Subject: Six-rotor crop sprayer, 16 litres, with folding arms

Hello,

We hire out spraying crews to fruit, rice and vegetable growers. Many of their plots are too small or too wet for a tractor. We need a battery-powered six-rotor spraying drone with a 16-litre tank (16 kg of liquid) and arms that fold. We would take 300 a year.

Two people must be able to lift it onto a pickup, so it may weigh at most 25 kg with its battery in and the tank empty. Folded, it must fit within 1,300 mm wide, 1,100 mm long and 800 mm high. One person folds and unfolds it in the field without tools.

It must take the pack that our chargers serve: 12 cells, 44.4 V, 16 Ah, 163 x 90 x 224 mm, 4.5 kg. One pack must spray out one full tank, with at least a minute left for the flight there and back. Spraying a full tank should take no more than 8 minutes. We fill from cans, so the filler needs 90 mm clear. The pilot needs a view ahead and a warning of obstacles.

The work is rough. Allow for landings at three times its weight with a full tank, and for farm tracks that throw the full tank upward with its own weight. The nozzles brush through the crop, so allow 20 N sideways at a nozzle's tip. It gets drizzle, dust and its own spray, and is rinsed with clean water every evening.

The airframe, without battery, motors and electronics, should cost no more than 1,800 euros to make. Tooling should stay under 100,000 euros in all.

You have your own machining, sheet metal, welding and assembly, and regular suppliers for castings, forgings, extrusions, plastics, composites, rubber and electronics, so we leave the means to you.

Regards,
Field operations

---

**What the tank and the tailgate settle**

I budget 20 kg for the craft with its battery, so it takes off at 36 kg. Each rotor then lifts 36 x 9.81 / 6 = 59 N in hover. The other cases are a landing at 3 g, which puts 36 x 9.81 x 3 / 4 = 265 N on each leg, and the arms at full thrust.

The liquid is almost half the take-off mass, so the tank is placed first. If it stood on top of the frame under the 800 mm limit, it would have about 200 mm of height, a base 283 mm square and its centre about 655 mm up. On skids 508 mm apart the liquid alone would tip at atan(254/655) = 21°. Hung wholly below the frame, it would need a filler that opens between the hanging arms or a neck through the frame. I let the tank itself pass through the frame. Its centre is then 448 mm up, which gives 30°, and the filler is on top. A wider upper part rests on the frame as a shoulder. The battery stands upright behind the tank; pump, camera, radar and electronics go in front as a partial counterweight.

With blades spread, the craft is 2.5 m across, so the arms must fold at about half their length. If they swung flat, a side arm would reach 474 mm from its hinge to the motor's far edge, but the next hinge is only 392 mm away. The arms would have to be stacked at two heights. Folded up, they would have a joint that lift tries to open. Folded down, lift closes the joint, and the legs' height is used. The arm axes lie 528 mm above the floor for this reason.

**Rotors and current**

Neighbouring rotors stand 828 mm apart at the closest, so a 796 mm propeller leaves 32 mm between tips. I estimate 2.2 N m at 3,000 rpm in hover. The bought outrunner gives 3.4 N m rated and 5.7 N m peak, and drives the propeller directly. At peak torque the thrust is at most 59 x 5.7 / 2.2 = 153 N, and I size the arms for that.

The bell carries the hub, so no drive torque passes through the shaft; the shaft guides the bell and carries its lift, in two sealed 6001 bearings. Each blade turns on a steel bush held in both hub and strap, so the blade's pull is in double shear. The blades are PBT-GF30, moulded in two hands, 1,800 of each a year.

Hover takes about 110 A, and six motors at peak 6 x 60 = 360 A. The battery plug is rated for 250 A and 400 A peak. Two 25 mm² leads run forward side by side, so that their fields cancel at the compass, to a distribution board with one keyed socket for each arm.

**An arm that lift holds shut**

The arm tubes are 40 x 1 mm in aluminium 6061-T6. At the outer frame clamp of a side arm the moment is 153 N x 0.665 m = 102 N m, and 102,000 / 1,166 mm³ gives 87 MPa against a yield of about 276. Carbon tube would save about half a kilogram over all six arms. The cost target decides against it.

The hinge halves are milled from 6061-T6, with 50 mm wide flanges and an M5 pivot 30 mm below the tube's axis. At full thrust the joint bears 153 x 0.442 = 68 N m, as pressure between the flanges and pull on the pivot. The latch only has to hold the arm up when the rotors stand still. A link and lever swing over the joint, the lever's nose enters a slot behind the inner flange, and the lever pin passes 3 mm beyond the line of pull. A hard rubber pad takes up the play. I estimate 0.7 kN of pull; at 59.5 mm above the pivot that gives 42 N m, against about 6 N m from the arm's weight, or 18 N m in a landing at 3 g. Friction washers at the pivot brake the arm when it is let go.

A knock on the lever could still let an arm sink at idle with its propeller turning, so each lever has a second catch: a hook-and-loop strap, 10 mm wide, that lies round the inner hinge's sleeve between the pinch screws. Once the lever is shut, the strap is loosened, slipped over the lever's tail and pulled tight. The lever would have to rise about 7 mm under it before the latch passed dead centre. If the strap is forgotten, only the latch holds, so a catch that shuts by itself has to replace it before release.

The motor mount is die-cast in A380, since 1,800 a year carry a die. It holds the motor above and its controller below, and clamps the tube in its neck. Holes drilled in the tubes key hinge, frame clamp and mount to one another, so no rotor has to be set upright by eye.

**Frame, legs and skins**

Two 2 mm aluminium plates stand 50 mm apart with the arm clamps between them. A side arm's clamps are 40 mm apart, so the outer one takes 153 x 710 / 40 = 2.7 kN. Four box beams and six posts tie the plates together round the openings for tank and battery.

The legs are 20 x 1.2 mm tube in 6063-T6, bent at a radius of 80 mm, which the tube stands in its hard temper. At 3 g the moment at the crossbar is 265 N x 70 mm = 18.5 N m, or 59 MPa. Welded joints would soften the tube, so moulded tees join it: twelve on each craft, 3,600 a year, enough for a mould.

Tooling money decides the large skins. An injection mould for a canopy 434 mm wide and over 600 long would take too much of the 100,000 euros, so canopy and nose tray are vacuum-formed in 2 mm ASA. The tank is rotationally moulded in HDPE with a 3 mm wall. Its shrinkage scatters, so the brackets that hold it down have a slot and a wide hole.

**Liquid**

The tank's outlet unscrews from below and brings its strainer with it. A flow meter, a diaphragm pump for 5 L/min and a manifold feed four 8 mm hoses, which are tied under the tubes and loop past the hinges. Four 015 nozzles at 3 bar give about 4 x 0.6 = 2.4 L/min. They stand on stems below the side and rear motors.

**Building it and opening it**

The landing gear comes first, then the lower plate with its clamp halves, then board and battery leads. Each arm is built on the bench with its motor and wiring, laid on a pin in its clamp, given its lever strap and plugged in. The upper plate closes the frame. Electronics, covers, tank, battery, pump, camera and radar follow, and the propellers come last. In the field, the pack drops through a smooth plastic guide and is held by a strap with two thumb nuts.

**Against the brief**

- Payload of 16 kg: met by the motors, with 2.2 N m needed and 3.4 rated. The tank has the room: its mean sections, in decimetres, give 4.5 x 2.8 + 6.8 x 0.7 = 17 litres.
- Folded size: met, at about 1,140 x 960 x 715 mm over blade holders and breather valve, within 1,300 x 1,100 x 800.
- 25 kg: 20 kg budgeted. My estimate with aluminium tubes runs to 23, so it must be weighed. At 39 kg take-off, hover needs 2.4 N m.
- Folding by hand: no tools needed; the closing force is to be tested, and a catch that shuts by itself must replace the lever straps.
- Battery: the pack fits with 1 mm of play on each side.
- Spraying time: 16 / 2.4 = 6.7 minutes of the 8 allowed, met by the nozzles' rating.
- Reserve: at 23 kg empty and 39 kg full, the craft averages 31 kg and draws about 110 x (31/36)^1.5 = 88 A, so 80% of the pack lasts 8.7 minutes. That leaves two minutes, to be tested.
- Filler: met, 103 mm clear against 90.
- View and obstacle warning: camera and radar are fitted; their coverage is to be tested.
- Landing at 3 g: at 39 kg and on two legs only, the leg tubes see 59 x 2 x 39/36 = 128 MPa against a yield of at least 170, and hold; tees and tank shoulder are to be tested.
- Tracks: the tank brackets press up against the lower plate, see about 16 MPa against a yield of about 190 and hold; the inserts in the tank are to be tested.
- 20 N at a nozzle: the stem sees 158 MPa and holds one push, with a yield of 276. Repeated brushing is missed, as 6061-T6 endures only about 97 MPa: the stem's upper stud must be thicker. The thread in the motor's cover is to be tested.
- Drizzle, dust and rinsing: to be tested. Bearings are sealed, motor controllers potted, and the nose tray drains.
- Cost: not costed, nor is the tooling. Every airframe piece must be priced against 1,800 euros, and the die, moulds and formers against 100,000. Aluminium tubes, formed covers and the rotationally moulded tank serve it.

Two more weak spots must be cured. With an arm at its 95° stop, a corner motor hangs only 9 mm above flat ground, too little for rough plots: the legs must grow, for which the height limit leaves 85 mm. The model has no main fuse, and the battery plug is the only hard disconnect. A short in the leads could set the craft alight, so they need a fuse at the battery socket that still carries 360 A for seconds. That need is missed. The red lead runs straight for only 20 mm between its bends there, so room for the fuse and its holder, and a new path for the leads, have to be worked out. With the tank empty, the battery alone pulls the balance back by up to 4.5 x 195 / 20 = 44 mm, which the rear rotors carry with 20 x 9.81 x 0.044 / (4 x 0.727) = 3 N more each.

design.py (build123d, millimetres) builds the pieces and their assembly, and ends with product, the parts list, where each made piece names the folder of its shop programs. Its other words: bodies: what moves as one, the first standing still; joins: how the copies of a body hold; joints: a tree, each at 0 in the pose drawn; stops: copies that meet at the end of a range; cables: drawn only; order: each copy with the way it comes from, and how far; show: about six seconds of the product at work; bends: pressed aside as the other moves; yearly: how many are made in a year; spec: the ratings, loads, sizes and flows of such a product; drives: what moves each axis; tools: tool points with their payload; balances: it walks, flies, swims or balances. Part 1 of 4:

FILE: design.py
"""Six-rotor crop sprayer with a 16 litre tank, parked with its arms folded down."""

import math
from collections import defaultdict
from functools import cache

from build123d import *


# ---------------------------------------------------------------- sizes

# Arms: flange centre (x, y), heading, fold angle as parked, spin seen from above, where the foam holder sits
ARM_Z = 528
SIDE_HINGE_X, CORNER_HINGE_X, CORNER_HINGE_Y = 432, 243, 344
ARMS = {
    "right": (SIDE_HINGE_X, 0, 0, 90, 1, 126),
    "rear right": (CORNER_HINGE_X, CORNER_HINGE_Y, 60, 90, -1, 140),
    "rear left": (-CORNER_HINGE_X, CORNER_HINGE_Y, 120, 90, 1, 140),
    "left": (-SIDE_HINGE_X, 0, 180, 90, -1, 120),
    "front left": (-CORNER_HINGE_X, -CORNER_HINGE_Y, 240, 93, 1, 116),
    "front right": (CORNER_HINGE_X, -CORNER_HINGE_Y, 300, 95, -1, 146),
}
TUBE_D, TUBE_WALL, TUBE_SEAT = 40, 1, 40.1
STUB_L = {"side": 285, "corner": 205}
SIDE_CLAMPS, CORNER_CLAMPS = (242, 282), (146, 202)  # back from the flange
ROTOR_X = {"side": 428, "corner": 442}  # from the flange; the side stubs reach further out
CLEAR = {3: 3.4, 4: 4.5, 5: 5.5}
LEAD_IN = 0.5

# Fold hinge: x along the arm from the flange face, z up in flight
FLANGE_T, FLANGE_W, FLANGE_TOP, FLANGE_BOTTOM, FLANGE_CORNER = 9, 50, 25, -24.5, 4
SLEEVE_D, SLEEVE_L, THROAT_D, TUBE_STOP = 44, 66, 38, 4
EARS_X, EAR_Z, EAR_R, EAR_W, EAR_BLEND, EAR_ROOT = (30, 58), -28.5, 4.5, 12, 6.5, 3
SLIT_W, SAW_D, SAW_Z, SAW_END = 1.5, 40, -38, 24
LOCK_X, LOCK_HOLE = 36, 4.2
SADDLE_W, SADDLE_L, SADDLE_T = 14, 10, 5.5  # the lock screw's nut, inside the tube
PIVOT, PIVOT_HOLE, KNUCKLE_R = (4.5, -30), 5.1, 4.5
LUG_OUT, CHEEK_IN, CHEEK_TOP = 12, 13, -23
PIVOT_WASHER, PIVOT_SPRING = CHEEK_IN - LUG_OUT, 1.4  # friction washers, and the conical washer that keeps 2.5 kN on them
NOTCH_W, NOTCH_TOP, NOTCH_DEPTH = 3.5, 22, 3
FOLD_STOP = 95
HEEL = (FLANGE_BOTTOM - PIVOT[1] - PIVOT[0] * math.sin(math.radians(FOLD_STOP))) / -math.cos(math.radians(FOLD_STOP))

# Latch as closed: the lever pin lies 3 mm below the line from the link pin through the nose, and the lever's back on the sleeve
LINK_PIN, LEVER_PIN, NOSE, NOSE_R, PIN_HOLE = (4.5, 30), (-25.5, 26.1), (-12, 29.5), 3, 4.1
LIP_W, LIP_TOP, LIP_FOOT, CRADLE_END, SLOT_H = 34, 35, 22.3, -13, 6.2
SEAT_T, SEAT_H, SEAT_SQUEEZE = 3, 5, 1  # the pad behind the nose takes up the pins' play and draws the flanges together with 0.7 kN
SLOT_BACK = NOSE[0] + NOSE_R + SEAT_T - SEAT_SQUEEZE
FORK_GAP, FORK_W, FORK_FLOOR = 15, 39, 23.2
LINK_W, LINK_EYE, LINK_BAND = 14, 4, 6.2
WAVE_T, WAVE_GAP = 0.5, 0.7  # a wave washer, drawn flat, and the gap that it presses in
LEVER_GAP = LINK_W + 2 * WAVE_GAP
LEVER_W, LEVER_RISE, LEVER_TAIL, LEVER_BACK, LEVER_WEB, LEVER_CHEEK, LEVER_WINDOW = 34, 27, 41, -8, 2.5, 3, -7
LINK_HANGS, LEVER_HANGS, LEVER_SWUNG = 136, 22, 68.5
LINK_FOLDS, LEVER_RANGE = -44.5, (-3, 74.5)
CATCH_X, CATCH_W, CATCH_T, CATCH_FLAT = -45.3, 10, 1.8, 10  # the strap that a hand pulls over the closed lever; parked, it lies between the sleeve's ears

# Motor: z from the arm's axis
MOTOR_D, MOUNT_TOP, MOUNT_RIM, MOUNT_WALL, MOUNT_ROOF = 92, 16, -24, 2.2, 3
NECK_D, NECK_END, NECK_SEAT, NECK_CONE, NECK_THROAT = 46, -98, -58, -53, 22
MOUNT_EARS_X, MOUNT_EAR_Z, MOUNT_EAR_R, MOUNT_EAR_W, MOUNT_SAW_END = (-91.5, -77), -28.5, 4.5, 14, -73
MOUNT_LOCK_X, MOUNT_BOSS_D, MOUNT_BOSS_TOP = -80, 10, 26  # a screw into the tube sets the motor upright and keeps it on
ARM_LAMP, ARM_LAMP_X, ARM_LAMP_Z, LAMP_LEAD_X, LAMP_LEAD_Z, LAMP_LEAD_HOLE = (22, 22, 11), -59, -30, -55.5, -8.3, 3
SIDE_TUBE, CORNER_TUBE = (x + NECK_SEAT - TUBE_STOP for x in ROTOR_X.values())
COVER_D, COVER_T, COVER_PCD, COVER_BOSS, COVER_PILOT, STEM_SEAT = 89, 1.8, 81, 8, 70, -32
BASE_D, BASE_PCD, BASE_PILOT, POST_D, POST_BORE = 54, 44, 32, 36, 25
BEARING_BORE, BEARING_D, BEARING_W, BEARINGS_Z = 12, 28, 8, (14.5, 38)  # 6001-2RS
LOWER_SEAT, UPPER_SEAT = BEARING_D - 0.02, BEARING_D + 0.03  # the lower bearing is pressed in; the upper comes on the shaft and is bonded
STATOR_D, STATOR_Z, STATOR_H, SLOTS, POLES = 83, 26, 18, 36, 42
RING_Z, RING_TOP, RING_BORE, AIR_GAP = 19, 49, 88.6, 0.5
BELL_TOP, BELL_WEB, BELL_BOSS_D, BELL_BOSS_Z, BELL_LIP, BELL_SPIGOT, SHAFT_PRESS = 54, 2.5, 39, 47.5, 46.5, RING_BORE - 0.06, 0.04
VANES, VANE_Z, VANE_START, VANE_TIP, VANE_END = 12, 48.5, 27, 2, 8  # a fan under the bell draws air up through the windings and out at the rim
SHAFT_END, SHAFT_BORE, SHAFT_HEAD_D, SHAFT_HEAD, CLIP_GROOVE, CLIP_T = 11, 6, 15, 1.5, 10, 1.2  # DIN 6799
PHASE_HOLE, PHASE_AT = 8, (0, 31.5)

# Propeller, 796 mm across
HUB_T, HUB_R, HUB_END_R, HUB_PCD, HUB_PILOT = 7, 21, 11, 31, 2
BLADE_PIVOT, BLADE_ROOT_R, BLADE_ROOT_T, BLADE_HOLE, BLADE_WASHER, BLADE_EDGE = 41, 16, 8, 10.2, 2, 1
BUSH_SEAT, BUSH_PRESS, BUSH_PLAY, BUSH_SPIGOT, BUSH_HEAD_D, BUSH_HEAD, BLADE_SPRING = 10, 0.04, 0.05, 7, 13, 1.5, 1.7
EYE_CORING, EYE_WEB = (8, 13.8), 5.2  # a groove in each face of the eye keeps it free of voids
BUSH_BORE, BUSH_HOLLOW = 7, 11
DISC_SPRING_D, DISC_SPRING_BORE = 20, 10.2  # the blade spring: two disc springs EN 16983 C 20, bore to bore
HUB_GAP = BLADE_SPRING + BLADE_ROOT_T + 2 * BLADE_WASHER
BLADE_Z = BELL_TOP + HUB_T + BLADE_SPRING + BLADE_WASHER + BLADE_ROOT_T / 2
STRAP_T, STRAP_R, STRAP_W = 3, 10, 12
BLADE_TOE, BLADE_SHUT, BLADE_OVER = 2, -7, {1: 233, -1: 245}  # swung right over, a trailing edge meets a hub screw and a leading edge the strap
# span, trailing edge, leading edge, pitch angle, thickness
BLADE_ROWS = [(8, -12.5, 12.5, 0, 5), (24, -15, 14.5, 3, 5.2), (45, -20, 18, 10, 5), (75, -29, 26, 14, 4.5), (110, -33, 30, 14, 4.2), (170, -30, 28, 11.5, 3.9),
              (240, -24, 23, 9, 3.4), (300, -19, 18, 7.5, 2.9), (336, -15, 14, 7, 2.5), (357, -10, 8, 6.5, 2.1)]
HOLDER_T, HOLDER_GRIP, HOLDER_MOUTH, HOLDER_SLOT_W, HOLDER_SLOT_Y = 20, 39, 31, 44, 31
HOLDER_COMBS = [(10, 2, (-11, 0, 11)), (-14, 4, (11, -11))]  # each side of a slot: depth from the blade, corner radius, teeth
TOOTH_ROOT, TOOTH_TIP, TOOTH_GAP = 7, 4, 2
HOLDER_RELIEF, HOLDER_LIP = 7, -17
HOLDER_OUTLINE = [(32, -35, 5), (44, -27, 6), (60, 20, 12), (59, 84, 8), (44, 101, 6)]
HOLDER_ARC, HOLDER_LIFT = 200, 40  # radius and angle of the sweep in which a hand lifts it off the tube

# Frame
FRAME_GAP, PLATE_T = 50, 2
LOWER_Z, UPPER_Z = ARM_Z - FRAME_GAP / 2 - PLATE_T, ARM_Z + FRAME_GAP / 2
DECK_TOP = UPPER_Z + PLATE_T
CLAMP_T, CLAMP_GAP, CLAMP_L, CLAMP_BOLTS = 10, 1, 60, 50
CLAMP_SEAT, CLAMP_SINK, CLAMP_SCREWS, CLAMP_TAPPED = 11.5, 7.5, 34, 7.5
STUB_PIN, STUB_PIN_L, STUB_PIN_HOLE = 3, 8, 3.1  # sets each hinge level and keeps the stub in
BEAM_W, BEAM_WALL, BEAM_L, BEAM_AT, BEAM_BOLTS = 20, 1.5, 104, (185, 88), 80
BEAM_SLEEVE, BEAM_HOLE, BEAM_WINDOW, BEAM_WINDOWS = 7, 7.5, 25, 38
POSTS = [(s * 40, y) for s in (1, -1) for y in (-127, 134, 251)]  # keep the upper plate from buckling under lift; the rear pair bears the push and pull on the battery plug
PLATE_OUTLINE = [(30, -264, 40), (146, -238, 4), (200, -208, 6), (200, 208, 6), (146, 239, 6), (30, 282, 40)]
LOWER_NOSE = [(30, -281, 40), (144, -248, 8)]
TANK_HOLE, TANK_HOLE_Y, TANK_STUDS = (221, 235), 3, (121, 70)
SIDE_WINDOW, SIDE_WINDOW_AT = (38, 86), (152, 85)
NOSE_WINDOW, NOSE_WINDOW_Y = (170, 72), -196
DRAIN_WINDOW, DRAIN_WINDOW_Y = (50, 58), -174
WELL_SEAL, WELL_SEAL_Y = (296, 6, 8), -143  # dams what runs off the tank, and leads it to the side windows
STANDOFF, STUD_L, CLINCH_HOLE = 8, 12, 4.2
DECK_SIZE, DECK_T, DECK_Y, DECK_SCREWS = (214, 70), 4, -192, (101, 29)  # a stiff seat for the flight controller
DECK_Z = UPPER_Z + STANDOFF
DECK_SLOTS_X, DECK_SLOT = 33, (12, 50)
BOARD_SIZE, BOARD_Y, BOARD_T, BOARD_SCREWS = (76, 116), -192, 2.6, (32, 52)
BOARD_Z = LOWER_Z + STANDOFF
ARM_PLUGS_Y, AUX_PLUG_Y, LEAD_PADS_Y, SIGNAL_PLUG_Y = {"front": 31, "side": 10, "rear": -11}, -34, (38, 51), -50
ARM_PLUG, AUX_PLUG = (16, 17, 8.4), (10.5, 13, 5.4)  # XT60i and XT30: width, depth, height
ARM_PINS, AUX_PINS, SIGNAL_PIN, LEAD_HOLE = (16.35, 7.2, 2.7), (13, 5, 1.9), 12.7, 7  # XT60i and XT30 pins: back from the mouth, apart, hole
FLOOR_HOLES = (72, -223)
LEAD_D, LEAD_PITCH, LEAD_BEND = 10, 10.4, 30  # the battery leads run side by side, so that their fields cancel at the compass
CLIP_BORE, CLIP_WALL, CLIP_W, CLIP_STUD = 21, 1.2, 10, 16
LEAD_CLIPS = [(97, 208, 0), (133, 92, 180), (133, -42, 180), (119, -114, -45)]  # centre, and the way that the foot points
ANTENNAS, ANTENNA_HOLE, ANTENNA_L, SMA_D, SMA_L = [(92, -232), (-60, 262)], 6.5, 42, 6.35, 7  # before and behind the tank; SMA, 1/4-36
COMPASS_AT, PEDESTAL_H = (-84, -194), 24

# Battery, 12 cells, and its cage
BATTERY, BATTERY_Y, BATTERY_Z, BATTERY_PLAY = (163, 90, 224), 195, 353, 2
SHEET_T, SHEET_R = 1.5, 2
HAT_T, HAT_R = 2, 3  # cage and strap
CAGE_W, CAGE_FOOT, CAGE_SCREWS, CAGE_WINDOW = 80, 107, (98, 26), (52, 100)
GUIDE_WALL, GUIDE_R, GUIDE_DRAFT, GUIDE_FLARE, GUIDE_MOUTH, GUIDE_PLAY, GUIDE_SCREWS, GUIDE_EAR = 1.6, 5, 0.8, 5, 10, 0.4, (97, 28), 14
BAND_W, BAND_Y, BAND_IN, BAND_FOOT, BAND_SCREWS, PAD_X, PAD_T, PAD_GAP = 20, 188, 91, 113, 104, 68, 3, 2
MAIN_PLUG, MAIN_PLUG_Y, MAIN_PLUG_SCREWS, MAIN_POLES, MAIN_BELOW, MAIN_ABOVE = (44, 20), 263, 28, 9, 6, 16  # QS12

# Canopy
COVER_WALL, COVER_HOLE, RIM_Z = 2, 4, 500
WELL_Z = UPPER_Z + STANDOFF + COVER_WALL
WELL_FLAT = 0.975  # the share of the well's width over which its floor is flat
# The canopy is one skin, blended over sections that go round the well from nose to tail. Each runs from the rim (x, y) over these lines (x, y, z) to the foot of the well (x, y)
CANOPY_SECTIONS = {
    #                rim          flare             skirt's top       ledge             knee              cove              brow              step              crown             well's edge       foot
    "crease":       [(0, -303),   (0, -300, 522),   (0, -296, 548),   (0, -288, 551),   (0, -285, 564),   (0, -274, 584),   (0, -262, 603),   (0, -248, 607),   (0, -243, 616),   (0, -153, 622),   (0, -147)],
    "nose":         [(50, -297),  (50, -294, 522),  (49, -290, 546),  (49, -282, 549),  (48, -279, 564),  (48, -268, 583),  (47, -257, 602),  (47, -244, 604),  (47, -239, 613),  (47, -153, 621),  (47, -147)],
    "brow":         [(93, -286),  (93, -283, 522),  (92, -279, 544),  (91, -271, 547),  (91, -267, 567),  (92, -258, 584),  (94, -249, 600),  (94, -238, 601),  (94, -233, 609),  (94, -153, 620),  (94, -147)],
    "hood":         [(104, -283), (104, -279, 522), (103, -275, 543), (102, -267, 546), (101, -257, 574), (101, -251, 583), (102, -241, 597), (102, -235, 600), (102, -231, 608), (102, -153, 620), (102, -147)],
    "horn's foot":  [(123, -276), (122, -272, 522), (121, -268, 542), (120, -260, 545), (119, -249, 577), (119, -245, 583), (119, -236, 597), (119, -230, 600), (118, -226, 608), (112, -153, 619), (112, -147)],
    "horn":         [(145, -266), (143, -260, 522), (140, -258, 540), (138, -251, 544), (133, -243, 577), (132, -240, 583), (130, -232, 596), (129, -226, 601), (126, -216, 621), (120, -153, 629), (121, -147)],
    "flare":        [(172, -260), (163, -246, 518), (159, -245, 535), (158, -243, 545), (156, -237, 575), (152, -232, 582), (146, -227, 594), (143, -222, 602), (139, -213, 621), (131, -153, 628), (130, -147)],
    "sweep":        [(186, -241), (183, -238, 513), (182, -236, 527), (181, -234, 540), (180, -230, 573), (171, -225, 577), (159, -222, 586), (154, -218, 601), (150, -210, 620), (142, -153, 626), (139, -147)],
    "wing's front": [(217, -222), (216, -221, 512), (215, -220, 524), (214, -219, 536), (211, -216, 568), (188, -198, 572), (175, -184, 581), (168, -172, 598), (164, -159, 616), (149, -146, 619), (146, -140)],
    "shoulder":     [(217, -95),  (216, -95, 512),  (215, -95, 524),  (214, -95, 536),  (211, -95, 568),  (192, -95, 572),  (180, -95, 580),  (173, -95, 592),  (167, -95, 605),  (149, -95, 607),  (146, -95)],
    "wing":         [(217, 10),   (216, 10, 512),   (215, 10, 524),   (214, 10, 536),   (211, 10, 568),   (193, 10, 572),   (182, 10, 579),   (175, 10, 589),   (168, 10, 599),   (149, 10, 601),   (146, 10)],
    "haunch":       [(217, 130),  (216, 130, 512),  (215, 130, 524),  (214, 130, 536),  (211, 130, 569),  (194, 130, 573),  (184, 130, 579),  (177, 130, 587),  (170, 130, 595),  (151, 130, 597),  (147, 130)],
    "wing's end":   [(217, 222),  (216, 221, 512),  (215, 220, 524),  (214, 219, 536),  (210, 215, 569),  (195, 208, 573),  (187, 205, 576),  (180, 203, 579),  (172, 201, 582),  (154, 197, 584),  (149, 194)],
    "hip":          [(152, 266),  (151, 265, 512),  (150, 264, 524),  (149, 263, 536),  (148, 261, 561),  (146, 258, 570),  (143, 254, 575),  (140, 251, 577),  (137, 248, 578),  (129, 240, 578),  (126, 237)],
    "tail":         [(67, 316),   (67, 315, 512),   (66, 314, 524),   (66, 313, 536),   (66, 311, 561),   (65, 308, 570),   (64, 304, 575),   (63, 301, 577),   (62, 297, 578),   (59, 286, 578),   (58, 283)],
    "stern":        [(0, 322),    (0, 321, 512),    (0, 320, 524),    (0, 319, 536),    (0, 317, 561),    (0, 314, 570),    (0, 310, 575),    (0, 307, 577),    (0, 303, 578),    (0, 292, 578),    (0, 289)],
}
# How far the blend of a line or a section reaches back and on, where that is less than half the way to the next
LINE_BLENDS = {2: (4, 0), 3: (0, 4), 4: (7, 7), 6: (4, 0), 8: (5, 5), 9: (5, 5), 10: (4, 0)}
SECTION_BLENDS = {"crease": (2, 2), "brow": (4, 0), "wing's front": (11, 11), "wing's end": (16, 16)}
ARCH_R, ARCH_L, ARCH_BACK = 23, 44, {"side": 222, "corner": 125}
WELL_OUTLINE = [(113, -141, 8), (142, -112, 8), (142, 116, 8), (116, 144, 8), (116, 232, 8), (97, 251, 8), (38, 251, 8), (38, 276, 8)]
CANOPY_SCREWS = [(136, -132), (130, 162)]
COLLAR_D, COVER_WASHER = 12, (3.2, 9, 0.8)  # the seats of the covers' screws
LAMP_D, LAMP_AT = 10, (0, 318, 526)

# Nose tray, drawn bottom up from its rim. Each mass: level, outline (x, y, lean of the wall that starts there[, its radius]), roof (x, y, z, pitch, roll), edge radius
TRAY_DEPTH, KEEL_DEPTH, TRAY_GAP = 42, 57, 0.3
TRAY_MASSES = {
    "pan": (-10, [(-20, -287, 12, 500), (146, -236, 10), (146, -163, 6), (-20, -163, 0)], (0, 0, TRAY_DEPTH, 0, 0), 7),
    "keel": (28, [(36, -269, 12, 500), (132, -233, 48), (132, -175, 8), (36, -175, 25)], (0, 0, KEEL_DEPTH, 0, 0), 5),
}
TRAY_SCREWS, TRAY_GROMMETS, GROMMET_HOLE = [(0, -258), (128, -215), (-128, -215)], (24, -196), 14
KEEL_DRAIN_AT, KEEL_DRAIN = (75, -215), 4  # a drain hole in the floor of each keel

# Tank and cap; the lower mass is drawn upside down
TANK_WALL = 3
TANK_UPPER = (DECK_TOP, [(-20, -140, 4, 1500), (111, -135, 5), (139, -107, 5), (139, 102, 7), (104, 137, 5, 1500), (-20, 142, 0)], (0, -68, 634, 1.5, 2), 14)
TANK_LOWER = (-573, [(-20, -113, 1, 1500), (109, -110, 0.6), (109, 116, 1, 1500), (-20, 119, 0)], (0, -50, -268, 0, 7), 22)
FILLER_AT, FILLER_TILT, FILLER_D, FILLER_DEPTH = (0, -61, 670), 6, 109, 50
THREAD_PITCH, THREAD_START, THREAD_TURNS, THREAD_DEPTH, THREAD_CREST, THREAD_FLANK = 6, -20.5, 2, 2.5, 1, 30
CAP_BORE, CAP_GROOVE, CAP_RELIEF = 110.4, 1.2, 7  # the threads overlap by 1.8 and clear each other's roots by 0.7
SUMP_Y, SUMP_D, SUMP_Z, OUTLET_D = 0, 58, 254, 32
TANK_SEAT_X, TANK_SEAT_D, TANK_SEAT_DROP = 108.5, 20, 36  # flat seats on the flanks, under the lower plate
INSERT_D, INSERT_L, INSERT_POCKET = 6, 10, 12  # heat-set M5, in blind pockets that lie along the mould's pull
BRACKET_W, BRACKET_FOOT, BRACKET_LEG, BRACKET_CORNER = 20, 21, 46, 3
BRACKET_SLOT, BRACKET_HOLE, TANK_WASHER = 7.5, 7, (5.3, 15, 1.2)  # slot and wide hole take up the scatter of the tank's shrinkage
CAP_D, CAP_H, CAP_WALL, CAP_RIBS, CAP_RECESS, GASKET_T = 120, 27, 2.4, 24, 1, 2
GASKET_FREE = 3  # sponge, which a hand can squeeze
VENT_AT, VENT_D, VENT_STUD, VENT_SEAL = (-9, 18), 8, 10, 0.8
VENT_TURN, VENT_ELBOW, VENT_ELBOW_Z, VENT_SOCKET_D, VENT_SOCKET_TOP = -20, -10, 9, 15, 18
VALVE_X, VALVE_D, VALVE_Z, VALVE_LID, VALVE_TOP = -3, 28, 25, 31, 37

# Landing gear
LEG_D, LEG_WALL, LEG_SEAT, LEG_BEND, LEG_BEND_R, LEG_SHIN = 20, 1.2, 20.1, 22, 80, 111  # at four diameters the tube bends in its T6 temper
TEE_SKEW, TEE_D, TEE_RUN, TEE_BRANCH, TEE_STOP, TEE_PINCH, TEE_BOLT, TEE_PAD, TEE_SLIT = 5, 26, 34, 40, 20, 15, 30, 14, 2
FOOT_AT, SKID_L = (254, 226, TEE_D / 2), 520
CROSSBAR_Z, BRACE_Z, BRACE_SET, BRACE_BEND = 332, 274, 54, 45
SOCKET_H, SOCKET_R, SOCKET_SCREWS, SOCKET_FLOOR, SOCKET_EAR, SOCKET_EAR_W, SOCKET_SLIT_X = 26, 14.5, 18, 4, 25, 13, 5
BAR_CLAMP_L, BAR_CLAMP_H, BAR_CLAMP_BOLTS = 40, 14, 30

# Spray gear and sensors
PUMP_X, PUMP_Y, PUMP_PORT_Z, PUMP_SCREWS, PUMP_CLAMPS = 13, -152, 252, (28, 33), 36
PUMP_PLATE = [(36, -42, 4), (60, -20, 4), (60, 20, 4), (38, 46, 4)]
PUMP_PLATE_SLOTS = [((35.5, 27), 7), ((54, 6), 16)]
CAMERA, CAMERA_Y, CAMERA_Z, CAMERA_LAMPS = (104, 34, 40), -242, 348, 33
YOKE_LOW, YOKE_HIGH, YOKE_REACH = -23, 25, 42
YOKE_EAR = [(YOKE_LOW, 0), (YOKE_HIGH, 0), (YOKE_HIGH, YOKE_REACH, 6), (4, YOKE_REACH, 6), (YOKE_LOW, 12)]
RADAR_X, RADAR_CLAMPS = -92, 38
MANIFOLD_AT, MANIFOLD_SCREWS = (74, -139), 15
STEM_D, STEM_L, STEM_STUD, STEM_TAIL, NOZZLE_NUT = 12, 120, 8, 16, 4
HOSE_D, FEED_D, PUSH_IN, LOOM_D, THIN_D = 8, 12, 12, 11, 2
TIE_W, STUB_TIES = 3.6, {"side": (-160, -105), "corner": (-105,)}
ARM_TIES = {name: (arm[-1] + HOLDER_T + TIE_W / 2, 290) for name, arm in ARMS.items()}

BOTTOM = (Align.CENTER, Align.CENTER, Align.MIN)
TOP = (Align.CENTER, Align.CENTER, Align.MAX)
SIDES = (1, -1)
CORNERS = [(1, -1), (-1, -1), (1, 1), (-1, 1)]


# ---------------------------------------------------------------- drawing aids


def sin(a):
    return math.sin(math.radians(a))


def cos(a):
    return math.cos(math.radians(a))


def tan(a):
    return math.tan(math.radians(a))


def outline(corners, plane=Plane.XY):
    """A face through corners (x, y) or (x, y, radius)."""
    points, turns = [Vector(*c[:2]) for c in corners], []
    for k, c in enumerate(corners):
        p, r = points[k], c[2] if len(c) > 2 else 0
        a, b = (points[k - 1] - p).normalized(), (points[(k + 1) % len(points)] - p).normalized()
        half = a.get_angle(b) / 2
        turns.append((p + a * r / tan(half), p + (a + b).normalized() * (r / sin(half) - r), p + b * r / tan(half)) if r else (p,))
    edges = []
    for here, there in zip(turns, turns[1:] + turns[:1]):
        if len(here) > 1:
            edges.append(Edge.make_three_point_arc(*here))
        if (there[0] - here[-1]).length > 1e-6:
            edges.append(Edge.make_line(here[-1], there[0]))
    face = Face(Wire(edges))
    return plane * (face if face.normal_at().Z > 0 else -face)


def both_sides(half):
    """An outline from its right half."""
    return half + [(-c[0], *c[1:]) for c in reversed(half) if c[0]]


def four(x, y, about=(0, 0)):
    return [(about[0] + i * x, about[1] + j * y) for i, j in CORNERS]


def circle_of(d, count, start=0):
    return [(d / 2 * cos(start + 360 * k / count), d / 2 * sin(start + 360 * k / count)) for k in range(count)]


def rod(start, end, d, mode=Mode.ADD):
    """A round boss or hole from point to point."""
    way = Vector(end) - Vector(start)
    add(Solid.make_cylinder(d / 2, way.length, Plane(start, z_dir=way)), mode=mode)


def bore(start, end, d):
    rod(start, end, d, Mode.SUBTRACT)


def holes(points, d, z0, z1):
    add([Solid.make_cylinder(d / 2, z1 - z0, Plane((x, y, z0))) for x, y in points], mode=Mode.SUBTRACT)


def turned(profile, mode=Mode.ADD):
    """Revolves corners (radius, z) about z."""
    revolve(outline(profile, Plane.XZ), Axis.Z, mode=mode)


def turned_x(profile, mode=Mode.ADD):
    """Revolves corners (x, radius) about x."""
    revolve(outline(profile), Axis.X, mode=mode)


def slab(w, h, r, z0, z1, at=(0, 0), mode=Mode.ADD):
    """A block with round upright corners."""
    corners = [(at[0] + i * w / 2, at[1] + j * h / 2, r) for i, j in ((1, -1), (1, 1), (-1, 1), (-1, -1))]
    extrude(outline(corners, Plane.XY.offset(z0)), z1 - z0, mode=mode)


def mass(z0, walls, roof, edge, inset=0, height=180, closed=False):
    """The right half of one rounded, drafted mass of the tray or the tank; with inset, the room inside it."""
    x, y, z, pitch, roll = roof
    with BuildPart() as part:
        with Locations((100, 0, z0 + inset * closed)):
            Box(300, 700, height, align=BOTTOM)
        split(bisect_by=Plane((x, y, z), z_dir=(tan(roll), -tan(pitch), 1)).offset(-inset), keep=Keep.BOTTOM)
        for a, b in zip(walls, walls[1:] + walls[:1]):
            p, q, lean = Vector(*a[:2], z0), Vector(*b[:2], z0), a[2]
            out = (q - p).cross(Vector(0, 0, 1)).normalized()
            if len(a) == 3:
                split(bisect_by=Plane(p, z_dir=out + Vector(0, 0, tan(lean))).offset(-inset), keep=Keep.BOTTOM)
            else:
                centre, r = (p + q) / 2 - out * math.sqrt(a[3] ** 2 - (q - p).length ** 2 / 4), a[3] - inset / cos(lean)
                with Locations(centre - Vector(0, 0, 1)):
                    Cone(r + tan(lean), r - height * tan(lean), height + 1, align=BOTTOM, mode=Mode.INTERSECT)
        fillet([e for e in part.edges() if e.center().X > 0 and (closed or e.center().Z > z0 + 0.01)], edge - inset)
    return part.part


def whole(masses, floor):
    """The masses joined, cut off at the floor and mirrored to the left."""
    with BuildPart() as part:
        for one in masses:
            add(one)
        with Locations((200, 0, floor)):
            Box(400, 800, 600, align=BOTTOM, mode=Mode.INTERSECT)
        mirror(about=Plane.YZ)
    return part.part


def arm_place(name):
    x, y, heading = ARMS[name][:3]
    return Pos(x, y, ARM_Z) * Rot(0, 0, heading)


def kind(name):
    return "corner" if " " in name else "side"


def swung(pin, angle):
    """A turn about a pin that lies across the arm at (x, z)."""
    return Pos(pin[0], 0, pin[1]) * Rot(0, angle, 0) * Pos(-pin[0], 0, -pin[1])


def point(place, *p):
    return (place * Pos(*p)).position


def way_of(place, *v):
    return (point(place, *v) - place.position).normalized()


def facing(at, way, across=None):
    """A place whose z points that way."""
    return Plane(Vector(at), x_dir=across, z_dir=Vector(way)).location


# ---------------------------------------------------------------- fold hinge and latch


def sleeve(way):
    """What both hinge halves share: flange, slit sleeve, pinch ears and lock holes. way: 1 outward, -1 inward."""
    r, w, c = SLEEVE_D / 2, FLANGE_W / 2, FLANGE_CORNER
    with BuildSketch(Plane.YZ) as section:
        Circle(r)
        with Locations((0, EAR_Z)):
            Rectangle(EAR_W, 2 * r)
        fillet([v for v in section.vertices() if abs(abs(v.X) - EAR_W / 2) < 0.01 and v.Y > -r], EAR_BLEND)
    ears = [p for x in EARS_X for p in ((x - EAR_R, -r, EAR_ROOT), (x - EAR_R, EAR_Z - EAR_R, EAR_R), (x + EAR_R, EAR_Z - EAR_R, EAR_R), (x + EAR_R, -r, EAR_ROOT))]
    side = [(way * p[0], *p[1:]) for p in [(0, FLANGE_BOTTOM), (FLANGE_T, FLANGE_BOTTOM), (FLANGE_T, -r, -r - FLANGE_BOTTOM), *ears, (SLEEVE_L, -r), (SLEEVE_L, w), (0, w)]]
    with BuildPart() as part:
        extrude(section.sketch, way * SLEEVE_L)
        extrude(outline(side, Plane.XZ), w, both=True, mode=Mode.INTERSECT)
        extrude(outline(both_sides([(w, FLANGE_BOTTOM), (w, FLANGE_TOP - c), (w - c, FLANGE_TOP)]), Plane.YZ), way * FLANGE_T)
        seat = TUBE_SEAT / 2
        turned_x([(way * x, y) for x, y in [(0, 0), (0, THROAT_D / 2 + LEAD_IN), (LEAD_IN, THROAT_D / 2), (TUBE_STOP, THROAT_D / 2), (TUBE_STOP, seat), (SLEEVE_L - LEAD_IN, seat), (SLEEVE_L, seat + LEAD_IN), (SLEEVE_L, 0)]], Mode.SUBTRACT)
        with BuildSketch(Plane.XZ):
            with Locations((way * (SAW_END + SLEEVE_L / 2), SAW_Z)):
                SlotCenterToCenter(SLEEVE_L, SAW_D)
        extrude(amount=SLIT_W / 2, both=True, mode=Mode.SUBTRACT)
        for x in EARS_X:
            bore((way * x, 0, EAR_Z), (way * x, -w, EAR_Z), CLEAR[3])
            bore((way * x, 0, EAR_Z), (way * x, w, EAR_Z), 3)
        bore((way * LOCK_X, -w, 0), (way * LOCK_X, w, 0), LOCK_HOLE)
        extrude(outline(both_sides([(NOTCH_W / 2, 0), (NOTCH_W / 2, NOTCH_TOP, 1.6)]), Plane.YZ), way * NOTCH_DEPTH, mode=Mode.SUBTRACT)
    return part.part


def make_inner_hinge():
    (x, z), k, lip, floor = PIVOT, KNUCKLE_R, NOSE[1] + SLOT_H / 2, NOSE[1] - SLOT_H / 2
    with BuildPart() as part:
        add(sleeve(-1))
        catch = [(0, FLANGE_TOP), (0, LIP_TOP, 3), (NOSE[0], LIP_TOP, 1.4), (NOSE[0], lip, 0.8), (SLOT_BACK, lip), (SLOT_BACK, floor), (CRADLE_END, floor, 0.5), (CRADLE_END, 21), (-TUBE_STOP, 21), (-TUBE_STOP, FLANGE_TOP)]
        extrude(outline(catch, Plane.XZ), LIP_W / 2, both=True)
        extrude(outline(both_sides([(20.9, 6.5), (LIP_W / 2, LIP_FOOT)]), Plane.YZ.offset(CRADLE_END)), -FLANGE_T - CRADLE_END)
        bore((-TUBE_STOP, 0, 0), (2 * NOSE[0], 0, 0), TUBE_SEAT)
        lug = [(-FLANGE_T, FLANGE_BOTTOM), (0, z - k, 6), (x + k, z - k, k), (x + k, z + k, k), (0, z + k), (0, FLANGE_BOTTOM)]
        extrude(outline(lug, Plane.XZ), LUG_OUT, both=True)
        bore((x, -FLANGE_W, z), (x, FLANGE_W, z), PIVOT_HOLE)
    return part.part


def make_outer_hinge():
    (x, z), (a, top) = PIVOT, LINK_PIN
    with BuildPart() as part:
        add(sleeve(1))
        cheek = [(0, FLANGE_BOTTOM), (0, z - HEEL), (x, z - HEEL, 2), (FLANGE_T, z - 5, 6), (FLANGE_T, FLANGE_BOTTOM)]
        extrude(outline(cheek, Plane.XZ), FLANGE_W / 2, both=True)
        extrude(outline([(0, FLANGE_TOP), (0, top + a, a), (FLANGE_T, top + a, a), (FLANGE_T, FLANGE_TOP)], Plane.XZ), FORK_W / 2, both=True)
        for gap in ([(CHEEK_IN, 2 * z), (CHEEK_IN, CHEEK_TOP, 2.1)], [(FORK_GAP / 2, FORK_FLOOR, 2.1), (FORK_GAP / 2, 2 * top)]):
            extrude(outline(both_sides(gap), Plane.YZ), FLANGE_T + 1, mode=Mode.SUBTRACT)
        bore((x, -FLANGE_W, z), (x, FLANGE_W, z), PIVOT_HOLE)
        bore((a, -FLANGE_W, top), (a, FLANGE_W, top), PIN_HOLE)
    return part.part


def make_link():
    """Lies flat; x and y here are the closed hinge's x and z."""
    (x, z), e, under = LINK_PIN, LINK_EYE, LIP_TOP + 0.1
    eye = [(LEVER_PIN[0] + e * math.sqrt(2) * cos(a), LEVER_PIN[1] + e * math.sqrt(2) * sin(a), e - 0.5) for a in (175, 265)]
    with BuildPart() as part:
        extrude(outline([(x - e, z - e, e), (x + e, z - e, e), (x + e, under + LINK_BAND, 11.2), (NOSE[0] - 3, under + LINK_BAND, 10), *eye, (NOSE[0] - 1.5, under, 4), (x - e, under, 2.6)]), LINK_W / 2, both=True)
        holes([LINK_PIN, LEVER_PIN], PIN_HOLE, -LINK_W, LINK_W)
    return part.part


NOSE_ON_LEVER = point(Rot(0, -LEVER_RISE, 0), NOSE[0] - LEVER_PIN[0], 0, NOSE[1] - LEVER_PIN[1])


def make_lever():
    """About its pin, with the thumb plate level."""
    n, back = NOSE_ON_LEVER, LEVER_BACK
    tip = [(n.X + NOSE_R * math.sqrt(2) * cos(a), n.Z + NOSE_R * math.sqrt(2) * sin(a), NOSE_R) for a in (-18, 72)]
    heel = [(n.X + r * cos(a), n.Z + r * sin(a), 3) for r, a in ((NOSE_R / cos(25), 142), (NOSE_R / cos(25), -88))]
    with BuildPart() as part:
        extrude(outline([(-LEVER_TAIL, back, 1), (-4, back, 6), (5.5, -3, 6), heel[1], *tip, heel[0], (0, 7.5, 8), (-31, 1.5, 4), (-LEVER_TAIL, back + 3.5, 1)], Plane.XZ), LEVER_W / 2, both=True)
        front = n.X - NOSE_R - 0.5
        slab(front - 2 * LEVER_WINDOW, LEVER_GAP, 2.1, back + LEVER_WEB, 20, (front / 2 + LEVER_WINDOW, 0), Mode.SUBTRACT)
        slab(front - LEVER_WINDOW, LEVER_GAP, 2.1, -20, 20, ((front + LEVER_WINDOW) / 2, 0), Mode.SUBTRACT)
        slab(LEVER_TAIL, LEVER_W - 2 * LEVER_CHEEK, 3.5, back + LEVER_WEB, 20, (LEVER_WINDOW - LEVER_TAIL / 2, 0), Mode.SUBTRACT)
        bore((0, -LEVER_W, 0), (0, LEVER_W, 0), 4)
    return part.part


def make_lever_strap():
    """As parked round the inner hinge's sleeve, which is flat below between its ears."""
    with BuildPart() as part:
        with BuildSketch(Plane.YZ.offset(CATCH_X)):
            for t, mode in ((CATCH_T, Mode.ADD), (0, Mode.SUBTRACT)):
                Circle(SLEEVE_D / 2 + t, mode=mode)
                with Locations((0, -SLEEVE_D / 4)):
                    Rectangle(2 * (CATCH_FLAT + t), SLEEVE_D / 2 + 2 * t + 0.1, mode=mode)
        extrude(amount=CATCH_W / 2, both=True)
    return part.part


def make_latch_pad():
    with BuildPart() as part:
        Box(SEAT_H, LIP_W, SEAT_T, align=BOTTOM)
    return part.part


def tube(d, wall, length, cross=(), hole=0, key=None):
    """Along x from 0, with cross holes along y. key: (x, side, d) of a hole in the upper or lower wall."""
    with BuildPart() as part:
        rod((0, 0, 0), (length, 0, 0), d)
        bore((0, 0, 0), (length, 0, 0), d - 2 * wall)
        for x in cross:
            bore((x, -d, 0), (x, d, 0), hole)
        if key:
            bore((key[0], 0, 0), (key[0], 0, key[1] * d), key[2])
    return part.part


def make_saddle_nut():
    """Its back fits the tube, which lies along z, so it needs no spanner."""
    r = TUBE_D / 2 - TUBE_WALL
    with BuildPart() as part:
        with BuildSketch():
            Circle(r)
            with Locations((0, r)):
                Rectangle(SADDLE_W, 2 * SADDLE_T, mode=Mode.INTERSECT)
        extrude(amount=SADDLE_L / 2, both=True)
        bore((0, 0, 0), (0, r, 0), 4)
    return part.part


# Length and key hole of each arm tube: a stub sits on the pin in its inner clamp, an outer tube takes the mount's lock screw
STUBS_CUT = {size: (STUB_L[size], (clamps[1] - TUBE_STOP, -1, STUB_PIN_HOLE)) for size, clamps in (("side", SIDE_CLAMPS), ("corner", CORNER_CLAMPS))}
TUBES_CUT = {size: (length, (length + MOUNT_LOCK_X - NECK_SEAT, 1, LOCK_HOLE)) for size, length in (("side", SIDE_TUBE), ("corner", CORNER_TUBE))}


def arm_tube(length, key):
    return tube(TUBE_D, TUBE_WALL, length, [LOCK_X - TUBE_STOP], LOCK_HOLE, key)


def make_side_stub():
    return arm_tube(*STUBS_CUT["side"])


def make_corner_stub():
    return arm_tube(*STUBS_CUT["corner"])


def make_side_tube():
    return arm_tube(*TUBES_CUT["side"])


def make_corner_tube():
    return arm_tube(*TUBES_CUT["corner"])


# ---------------------------------------------------------------- motor and propeller

COVER_SCREWS = circle_of(COVER_PCD, 3)
BASE_SCREWS = circle_of(BASE_PCD, 4, 45)
HUB_SCREWS = circle_of(HUB_PCD, 4, 45)


def mount_outside():
    r, n = MOTOR_D / 2, NECK_D / 2
    with BuildPart() as part:
        turned([(0, MOUNT_RIM), (r + MOUNT_RIM * tan(2), MOUNT_RIM), (r, 0), (r - MOUNT_TOP * tan(2), MOUNT_TOP, 2), (0, MOUNT_TOP)])
        turned_x([(NECK_END, 0), (NECK_END, n, 1), (NECK_CONE, n, 6), (-r + 3, MOUNT_TOP - 1.5, 4), (-r + 12, MOUNT_TOP - 1.5), (-r + 12, 0)])
        with Locations((MOUNT_LOCK_X, 0, MOUNT_BOSS_TOP)):
            Cone(MOUNT_BOSS_D / 2 + 0.5, MOUNT_BOSS_D / 2, MOUNT_BOSS_D, align=TOP)
        lean, low = 12 * tan(2), MOUNT_EAR_Z - MOUNT_EAR_R
        for x in MOUNT_EARS_X:
            ear = [(x - MOUNT_EAR_R - lean, low + 14), (x - MOUNT_EAR_R, low, MOUNT_EAR_R - 0.2), (x + MOUNT_EAR_R, low, MOUNT_EAR_R - 0.2), (x + MOUNT_EAR_R + lean, low + 14)]
            sides = outline(both_sides([(MOUNT_EAR_W / 2 + lean, low - 1), (MOUNT_EAR_W / 2 + 2 * lean, low + 14)]), Plane.YZ)
            add(Solid.extrude(outline(ear, Plane.XZ.offset(-n)), (0, -2 * n, 0)) & Solid.extrude(sides, (2 * NECK_END, 0, 0)))
    return part.part


def mount_pocket():
    """The room for the motor controller, with three screw ribs."""
    r, roof = MOTOR_D / 2 + MOUNT_RIM * tan(2) - MOUNT_WALL, MOUNT_TOP - MOUNT_ROOF
    with BuildPart() as part:
        turned([(0, MOUNT_RIM), (r, MOUNT_RIM), (r - (roof - MOUNT_RIM) * tan(1.5), roof, 1.5), (0, roof)])
        with Locations([(x, y, MOUNT_RIM) for x, y in COVER_SCREWS]):
            Cone(COVER_BOSS / 2 - 0.5, COVER_BOSS / 2 + 0.5, roof - MOUNT_RIM, align=BOTTOM, mode=Mode.SUBTRACT)
    return part.part


def mount_neck(stock=0):
    """The tube seat and the cable throat behind it; with stock, as cored."""
    seat, t = TUBE_SEAT / 2 - stock, NECK_THROAT / 2
    mouth = [(NECK_END, seat)] if stock else [(NECK_END, seat + LEAD_IN), (NECK_END + LEAD_IN, seat)]
    with BuildPart() as part:
        turned_x([(NECK_END, 0), *mouth, (NECK_SEAT, seat - 2 * stock), (NECK_SEAT, 18), (NECK_CONE, 17.7), (-MOTOR_D / 2 + 1, t + 0.3), (-MOTOR_D / 2 + 9, t), (-MOTOR_D / 2 + 9, 0)])
    return part.part


def make_motor_mount():
    with BuildPart() as part:
        add(mount_outside())
        add([mount_pocket(), mount_neck()], mode=Mode.SUBTRACT)
        holes([(0, 0)], BASE_PILOT + 0.1, 0, MOUNT_TOP)
        holes(BASE_SCREWS, CLEAR[4], 0, MOUNT_TOP)
        holes([PHASE_AT], PHASE_HOLE, 0, MOUNT_TOP)
        holes([(MOUNT_LOCK_X, 0)], 4, 0, MOUNT_BOSS_TOP)
        holes([(LAMP_LEAD_X, 0)], LAMP_LEAD_HOLE, -NECK_D, 0)
        holes(COVER_SCREWS, 3, MOUNT_RIM, MOUNT_RIM + 8)
        holes(COVER_SCREWS, 2.5, MOUNT_RIM, MOUNT_RIM + 10)
        with BuildSketch(Plane.XZ):
            with Locations((MOUNT_SAW_END - 20, SAW_Z)):
                SlotCenterToCenter(40, SAW_D)
        extrude(amount=SLIT_W / 2, both=True, mode=Mode.SUBTRACT)
        for x in MOUNT_EARS_X:
            bore((x, 0, MOUNT_EAR_Z), (x, -NECK_D, MOUNT_EAR_Z), CLEAR[4])
            bore((x, -MOUNT_EAR_W / 2, MOUNT_EAR_Z), (x, -NECK_D, MOUNT_EAR_Z), 8)
            bore((x, 0, MOUNT_EAR_Z), (x, NECK_D, MOUNT_EAR_Z), 4)
    return part.part


COVER_PROFILE = [(0, MOUNT_RIM + 0.8), (COVER_PILOT / 2, MOUNT_RIM + 0.8), (COVER_PILOT / 2, MOUNT_RIM), (COVER_D / 2, MOUNT_RIM), (COVER_D / 2, MOUNT_RIM - COVER_T + LEAD_IN),
                 (COVER_D / 2 - LEAD_IN, MOUNT_RIM - COVER_T), (13, MOUNT_RIM - COVER_T), (8, STEM_SEAT), (0, STEM_SEAT)]


def make_mount_cover():
    with BuildPart() as part:
        turned(COVER_PROFILE)
        holes([(0, 0)], STEM_STUD, STEM_SEAT, 0)
        holes(COVER_SCREWS, CLEAR[3], STEM_SEAT, 0)
    return part.part


BASE_LOW, BASE_HIGH = BEARINGS_Z[0], BEARINGS_Z[1] + BEARING_W
POST_R, SEAT_LEAD = POST_D / 2 - 0.02, 0.3


def make_motor_base():
    b, u, c = LOWER_SEAT / 2, UPPER_SEAT / 2, SEAT_LEAD
    with BuildPart() as part:
        turned([(b + c, BASE_LOW), (BASE_PILOT / 2 - c, BASE_LOW), (BASE_PILOT / 2, BASE_LOW + c), (BASE_PILOT / 2, MOUNT_TOP), (BASE_D / 2, MOUNT_TOP), (BASE_D / 2, STATOR_Z),
                (POST_R, STATOR_Z), (POST_R, BASE_HIGH - LEAD_IN), (POST_R - LEAD_IN, BASE_HIGH), (u + c, BASE_HIGH), (u, BASE_HIGH - c), (u, BEARINGS_Z[1]),
                (POST_BORE / 2, BEARINGS_Z[1]), (POST_BORE / 2, BEARINGS_Z[0] + BEARING_W), (b, BEARINGS_Z[0] + BEARING_W), (b, BASE_LOW + c)])
        holes(BASE_SCREWS, 4, 0, BASE_HIGH)
    return part.part


def make_motor_bell():
    r, spigot, under, s = MOTOR_D / 2, BELL_SPIGOT / 2, BELL_TOP - BELL_WEB, BEARING_BORE / 2
    with BuildPart() as part:
        turned([(s, BASE_HIGH), (8, BASE_HIGH), (8, BELL_BOSS_Z), (BELL_BOSS_D / 2, BELL_BOSS_Z), (BELL_BOSS_D / 2, VANE_Z), (spigot - 1.5, VANE_Z),
                (spigot - 1.5, BELL_LIP), (spigot, BELL_LIP), (spigot, RING_TOP), (r, RING_TOP), (r, BELL_TOP - 2), (r - 2, BELL_TOP),
                (SHAFT_HEAD_D / 2 + 0.1, BELL_TOP), (SHAFT_HEAD_D / 2 + 0.1, BELL_TOP - SHAFT_HEAD), (s, BELL_TOP - SHAFT_HEAD)])
        vane = [(VANE_START, -VANE_TIP / 2, 0.9), (r + 1, -VANE_END / 2), (r + 1, VANE_END / 2), (VANE_START, VANE_TIP / 2, 0.9)]
        with BuildSketch(Plane.XY.offset(BELL_LIP)):
            Circle(r + 0.5)
            Circle(BELL_BOSS_D / 2, mode=Mode.SUBTRACT)
            with PolarLocations(0, VANES):
                add(outline(vane), mode=Mode.SUBTRACT)
        extrude(amount=under - BELL_LIP, mode=Mode.SUBTRACT)
        holes(HUB_SCREWS, 3, 0, BELL_TOP)
    return part.part


SHAFT_TOP, GROOVE_Z = BELL_TOP + HUB_PILOT, BEARINGS_Z[0] - CLIP_T - 0.05

def make_motor_shaft():
    """Its head holds the bell down and centres the hub."""
    r, p, h = BEARING_BORE / 2, (BEARING_BORE + SHAFT_PRESS) / 2, SHAFT_HEAD_D / 2
    with BuildPart() as part:
        turned([(0, SHAFT_END), (r - LEAD_IN, SHAFT_END), (r, SHAFT_END + LEAD_IN), (r, GROOVE_Z), (CLIP_GROOVE / 2, GROOVE_Z), (CLIP_GROOVE / 2, BEARINGS_Z[0]), (r, BEARINGS_Z[0]),
                (r, BASE_HIGH), (p, BASE_HIGH + LEAD_IN), (p, BELL_TOP - SHAFT_HEAD), (h, BELL_TOP - SHAFT_HEAD), (h, SHAFT_TOP - 0.3), (h - 0.3, SHAFT_TOP), (0, SHAFT_TOP)])
        holes([(0, 0)], SHAFT_BORE, SHAFT_END, SHAFT_TOP)
    return part.part


BLADE_BOLTS = [(0, BLADE_PIVOT), (0, -BLADE_PIVOT)]
HUB_RECESS = HUB_PILOT + 0.5


def make_propeller_hub():
    with BuildPart() as part:
        with BuildSketch() as plan:
            SlotCenterToCenter(2 * BLADE_PIVOT, 2 * HUB_END_R, rotation=90)
            Circle(HUB_R)
            fillet([v for v in plan.vertices() if abs(abs(v.X) - HUB_END_R) < 0.01 and abs(v.Y) < HUB_R], 6)
        extrude(amount=HUB_T)
        holes([(0, 0)], SHAFT_HEAD_D + 0.1, 0, HUB_RECESS)
        holes(HUB_SCREWS, CLEAR[3], 0, HUB_T)
        holes(BLADE_BOLTS, BUSH_SEAT, 0, HUB_T)
        holes(BLADE_BOLTS, BUSH_HEAD_D, 0, BUSH_HEAD)
    return part.part


def make_hub_strap():
    """Waisted, so that the hub's screws come out with the blades in place."""
    with BuildPart() as part:
        with BuildSketch() as plan:
            Rectangle(STRAP_W, 2 * BLADE_PIVOT)
            with Locations(BLADE_BOLTS):
                Circle(STRAP_R)
            fillet([v for v in plan.vertices() if abs(abs(v.X) - STRAP_W / 2) < 0.01], 10)
        extrude(amount=STRAP_T)
        holes(BLADE_BOLTS, BUSH_SPIGOT, 0, STRAP_T)
    return part.part


BUSH_SHOULDER, BUSH_TOP = HUB_T + HUB_GAP, HUB_T + HUB_GAP + STRAP_T - 0.2
BUSH_SPIGOT_R, BUSH_RUN_R, BUSH_SEAT_R = (BUSH_SPIGOT - BUSH_PLAY) / 2, (BUSH_SEAT - BUSH_PLAY) / 2, (BUSH_SEAT + BUSH_PRESS) / 2
BUSH_PROFILE = [(BUSH_SPIGOT_R - 0.3, BUSH_TOP), (BUSH_SPIGOT_R, BUSH_TOP - 0.3), (BUSH_SPIGOT_R, BUSH_SHOULDER), (BUSH_RUN_R - 0.3, BUSH_SHOULDER), (BUSH_RUN_R, BUSH_SHOULDER - 0.3),
                (BUSH_RUN_R, HUB_T), (BUSH_SEAT_R, HUB_T - LEAD_IN), (BUSH_SEAT_R, BUSH_HEAD), (BUSH_HEAD_D / 2 - 0.2, BUSH_HEAD), (BUSH_HEAD_D / 2 - 0.2, 0.1)]


def make_blade_bush():
    """Pressed up through the hub and fitted in the strap, so it bears the blade's pull in double shear; its screw only holds the strap down."""
    b = BUSH_BORE / 2
    with BuildPart() as part:
        turned([(0, BUSH_TOP), *BUSH_PROFILE, (b, 0.1), (b, BUSH_HOLLOW), (0, BUSH_HOLLOW + b / tan(59))])
        holes([(0, 0)], 5, BUSH_HOLLOW, BUSH_TOP)
    return part.part


def blade_point(row, hand, y, up):
    """A point of a blade section: y across the blade, up from its chord line."""
    return Vector(row[0], hand * y, y * tan(row[3]) + up)


def blade_section(row, hand):
    """A flat-bottomed aerofoil with moulding lands at both edges; at the root it is even above and below."""
    _, tail, lead, pitch, t = row
    e, belly = BLADE_EDGE / 2, (t - BLADE_EDGE) * max(0.5 - pitch / 18, 0.15)
    curve = ((0, 0), (0.06, 0.55), (0.3, 1), (0.65, 0.68), (1, 0))
    upper, lower = ([blade_point(row, hand, lead + (tail - lead) * u, s * (e + h * f)) for u, f in curve] for s, h in ((1, t - BLADE_EDGE - belly), (-1, belly)))
    steps = [0, 0.09, 0.32, 0.66, 1]
    return Wire([Edge.make_spline(upper, parameters=steps), Edge.make_line(upper[-1], lower[-1]), Edge.make_spline(lower[::-1], parameters=[1 - u for u in steps[::-1]]), Edge.make_line(lower[0], upper[0])])


def blade(hand):
    r, t = BLADE_ROOT_R, BLADE_ROOT_T / 2
    with BuildPart() as part:
        add(Solid.make_loft([blade_section(row, hand) for row in BLADE_ROWS]))
        turned([(0, -t), (r - 0.1, -t), (r, 0), (r - 0.1, t), (0, t)])
        for s in SIDES:
            turned([(EYE_CORING[0], s * t), (EYE_CORING[0] + 0.5, s * EYE_WEB / 2, 1), (EYE_CORING[1] - 0.5, s * EYE_WEB / 2, 1), (EYE_CORING[1], s * t)], Mode.SUBTRACT)
        holes([(0, 0)], BLADE_HOLE, -t, t)
    return part.part


def make_blade_ccw():
    return blade(1)


def make_blade_cw():
    return blade(-1)


def make_blade_holder():
    """Foam; x lies across the arm and y toward the propeller."""
    m, slot = HOLDER_MOUTH / 2, []
    for depth, corner, teeth in HOLDER_COMBS:
        s = math.copysign(0.5, depth)
        tooth = [(-s * TOOTH_ROOT, depth), (-s * TOOTH_TIP, s * TOOTH_GAP), (s * TOOTH_TIP, s * TOOTH_GAP), (s * TOOTH_ROOT, depth)]
        slot += [(-s * HOLDER_SLOT_W, depth, corner), *[(x + dx, y, 1) for x in teeth for dx, y in tooth], (s * HOLDER_SLOT_W, depth, corner)]
    with BuildPart() as part:
        with BuildSketch():
            add(outline(both_sides([(0, 0), (m, 0), (m, HOLDER_LIP, 8), *HOLDER_OUTLINE])[1:]))
            Circle(HOLDER_GRIP / 2, mode=Mode.SUBTRACT)
            with PolarLocations(HOLDER_GRIP / 2 + 1, 5, 10, 160, endpoint=True):
                Circle(HOLDER_RELIEF / 2, mode=Mode.SUBTRACT)
            with Locations([(s * HOLDER_SLOT_Y, BLADE_Z) for s in SIDES]):
                add(outline(slot), mode=Mode.SUBTRACT)
        extrude(amount=HOLDER_T)
    return part.part


STEM_RELIEF, STEM_ROOT = 2.5, 0.9
STEM_KEY, STEM_KEY_Z = 4, 10 - STEM_L  # for a tommy bar


def make_nozzle_stem():
    """The lower stud is long enough for the nozzle to be turned into line and locked by its nut."""
    r, s, c = STEM_D / 2, STEM_STUD / 2, STEM_ROOT
    upper, lower = ([(0, n), (s - c, n), (s, n - c), (s, STEM_RELIEF), (s - c, STEM_RELIEF), (s - c, 0), (r - 0.3, 0), (r, -0.3)] for n in (STEM_STUD, STEM_TAIL))
    with BuildPart() as part:
        turned([*upper, *[(x, -STEM_L - z) for x, z in reversed(lower)]])
        bore((0, -r, STEM_KEY_Z), (0, r, STEM_KEY_Z), STEM_KEY)
    return part.part


# ---------------------------------------------------------------- frame


def saddle(d, height, length, bolts, hole=CLEAR[4]):
    """Half of a tube clamp, lying flat: the tube along z through the origin, the back at y = height."""
    with BuildPart() as part:
        extrude(outline(both_sides([(length / 2, CLAMP_GAP / 2, 1), (length / 2, height, 2)])), CLAMP_T / 2, both=True)
        holes([(0, 0)], d, -CLAMP_T, CLAMP_T)
        for s in SIDES:
            bore((s * bolts / 2, 0, 0), (s * bolts / 2, height, 0), hole)
    return part.part


def make_arm_clamp():
    """The upper half: its sunk screws pinch the stub, and the upper plate is screwed to its back."""
    top = FRAME_GAP / 2
    with BuildPart() as part:
        add(saddle(TUBE_D, top, CLAMP_L, CLAMP_BOLTS))
        for s in SIDES:
            bore((s * CLAMP_BOLTS / 2, CLAMP_SEAT, 0), (s * CLAMP_BOLTS / 2, top, 0), CLAMP_SINK)
            for d, depth in ((4, CLAMP_TAPPED), (3.3, CLAMP_TAPPED + 2)):
                bore((s * CLAMP_SCREWS / 2, top - depth, 0), (s * CLAMP_SCREWS / 2, top, 0), d)
    return part.part


def make_tapped_arm_clamp():
    """The lower half, screwed to the lower plate before the arm is laid in."""
    with BuildPart() as part:
        add(saddle(TUBE_D, FRAME_GAP / 2, CLAMP_L, CLAMP_BOLTS, 4))
        bore((0, 0, 0), (0, FRAME_GAP, 0), STUB_PIN)
    return part.part


def make_bar_clamp():
    return saddle(LEG_D, BAR_CLAMP_H, BAR_CLAMP_L, BAR_CLAMP_BOLTS)


def make_tapped_bar_clamp():
    return saddle(LEG_D, BAR_CLAMP_H, BAR_CLAMP_L, BAR_CLAMP_BOLTS, 4)


def make_side_beam():
    with BuildPart() as part:
        Box(BEAM_W, BEAM_L, FRAME_GAP)
        Box(BEAM_W - 2 * BEAM_WALL, BEAM_L, FRAME_GAP - 2 * BEAM_WALL, mode=Mode.SUBTRACT)
        holes([(0, s * BEAM_BOLTS / 2) for s in SIDES], BEAM_HOLE, -FRAME_GAP, FRAME_GAP)
        for s in SIDES:
            bore((-BEAM_W, s * BEAM_WINDOWS / 2, 0), (BEAM_W, s * BEAM_WINDOWS / 2, 0), BEAM_WINDOW)
    return part.part


# The rear right leg: its shin and its upper part each meet their tees TEE_SKEW off square
SHIN_SPLAY = math.degrees(math.atan2(sin(LEG_BEND), cos(LEG_BEND) * cos(TEE_SKEW)) + math.asin(sin(TEE_SKEW) / math.hypot(cos(LEG_BEND) * cos(TEE_SKEW), sin(LEG_BEND))))
SHIN_WAY = Vector(sin(SHIN_SPLAY) * cos(TEE_SKEW), sin(TEE_SKEW), -cos(SHIN_SPLAY) * cos(TEE_SKEW))
LEG_WAY = SHIN_WAY * cos(LEG_BEND) - Vector(cos(SHIN_SPLAY), 0, sin(SHIN_SPLAY)) * sin(LEG_BEND)
KNEE = Vector(FOOT_AT) - SHIN_WAY * LEG_SHIN


def on_leg(z):
    return KNEE + LEG_WAY * (z - KNEE.Z) / LEG_WAY.Z


def at_corner(v, corner):
    return Vector(v.X * corner[0], v.Y * corner[1], v.Z)


LEG_TOP, LEG_LEAN = on_leg(LOWER_Z - SOCKET_FLOOR), math.degrees(math.acos(-LEG_WAY.Z))
LEG_THIGH = (KNEE - LEG_TOP).length
CROSSBAR_Y, CROSSBAR_L = -on_leg(CROSSBAR_Z).Y, 2 * (on_leg(CROSSBAR_Z).X - TEE_STOP)
BRACE_DIP = math.degrees(math.asin((sin(TEE_SKEW) - LEG_WAY.Y * cos(BRACE_BEND)) / sin(BRACE_BEND) / -math.hypot(LEG_WAY.X, LEG_WAY.Z)) + math.atan2(LEG_WAY.X, -LEG_WAY.Z))
BRACE_PLACE = Pos(on_leg(BRACE_Z).X, 0, BRACE_Z) * Rot(0, -BRACE_DIP, 0)
BRACE_END, BRACE_END_WAY = Vector(0, on_leg(BRACE_Z).Y, 0), Vector(-sin(BRACE_BEND), -cos(BRACE_BEND), 0)
BRACE_WAY = way_of(BRACE_PLACE, *BRACE_END_WAY)
BRACE_HOLES = [(at_corner(BRACE_END + BRACE_END_WAY * TEE_BOLT, (1, s)), at_corner(way_of(BRACE_PLACE.inverse(), *BRACE_WAY.cross(LEG_WAY)), (1, s))) for s in SIDES]
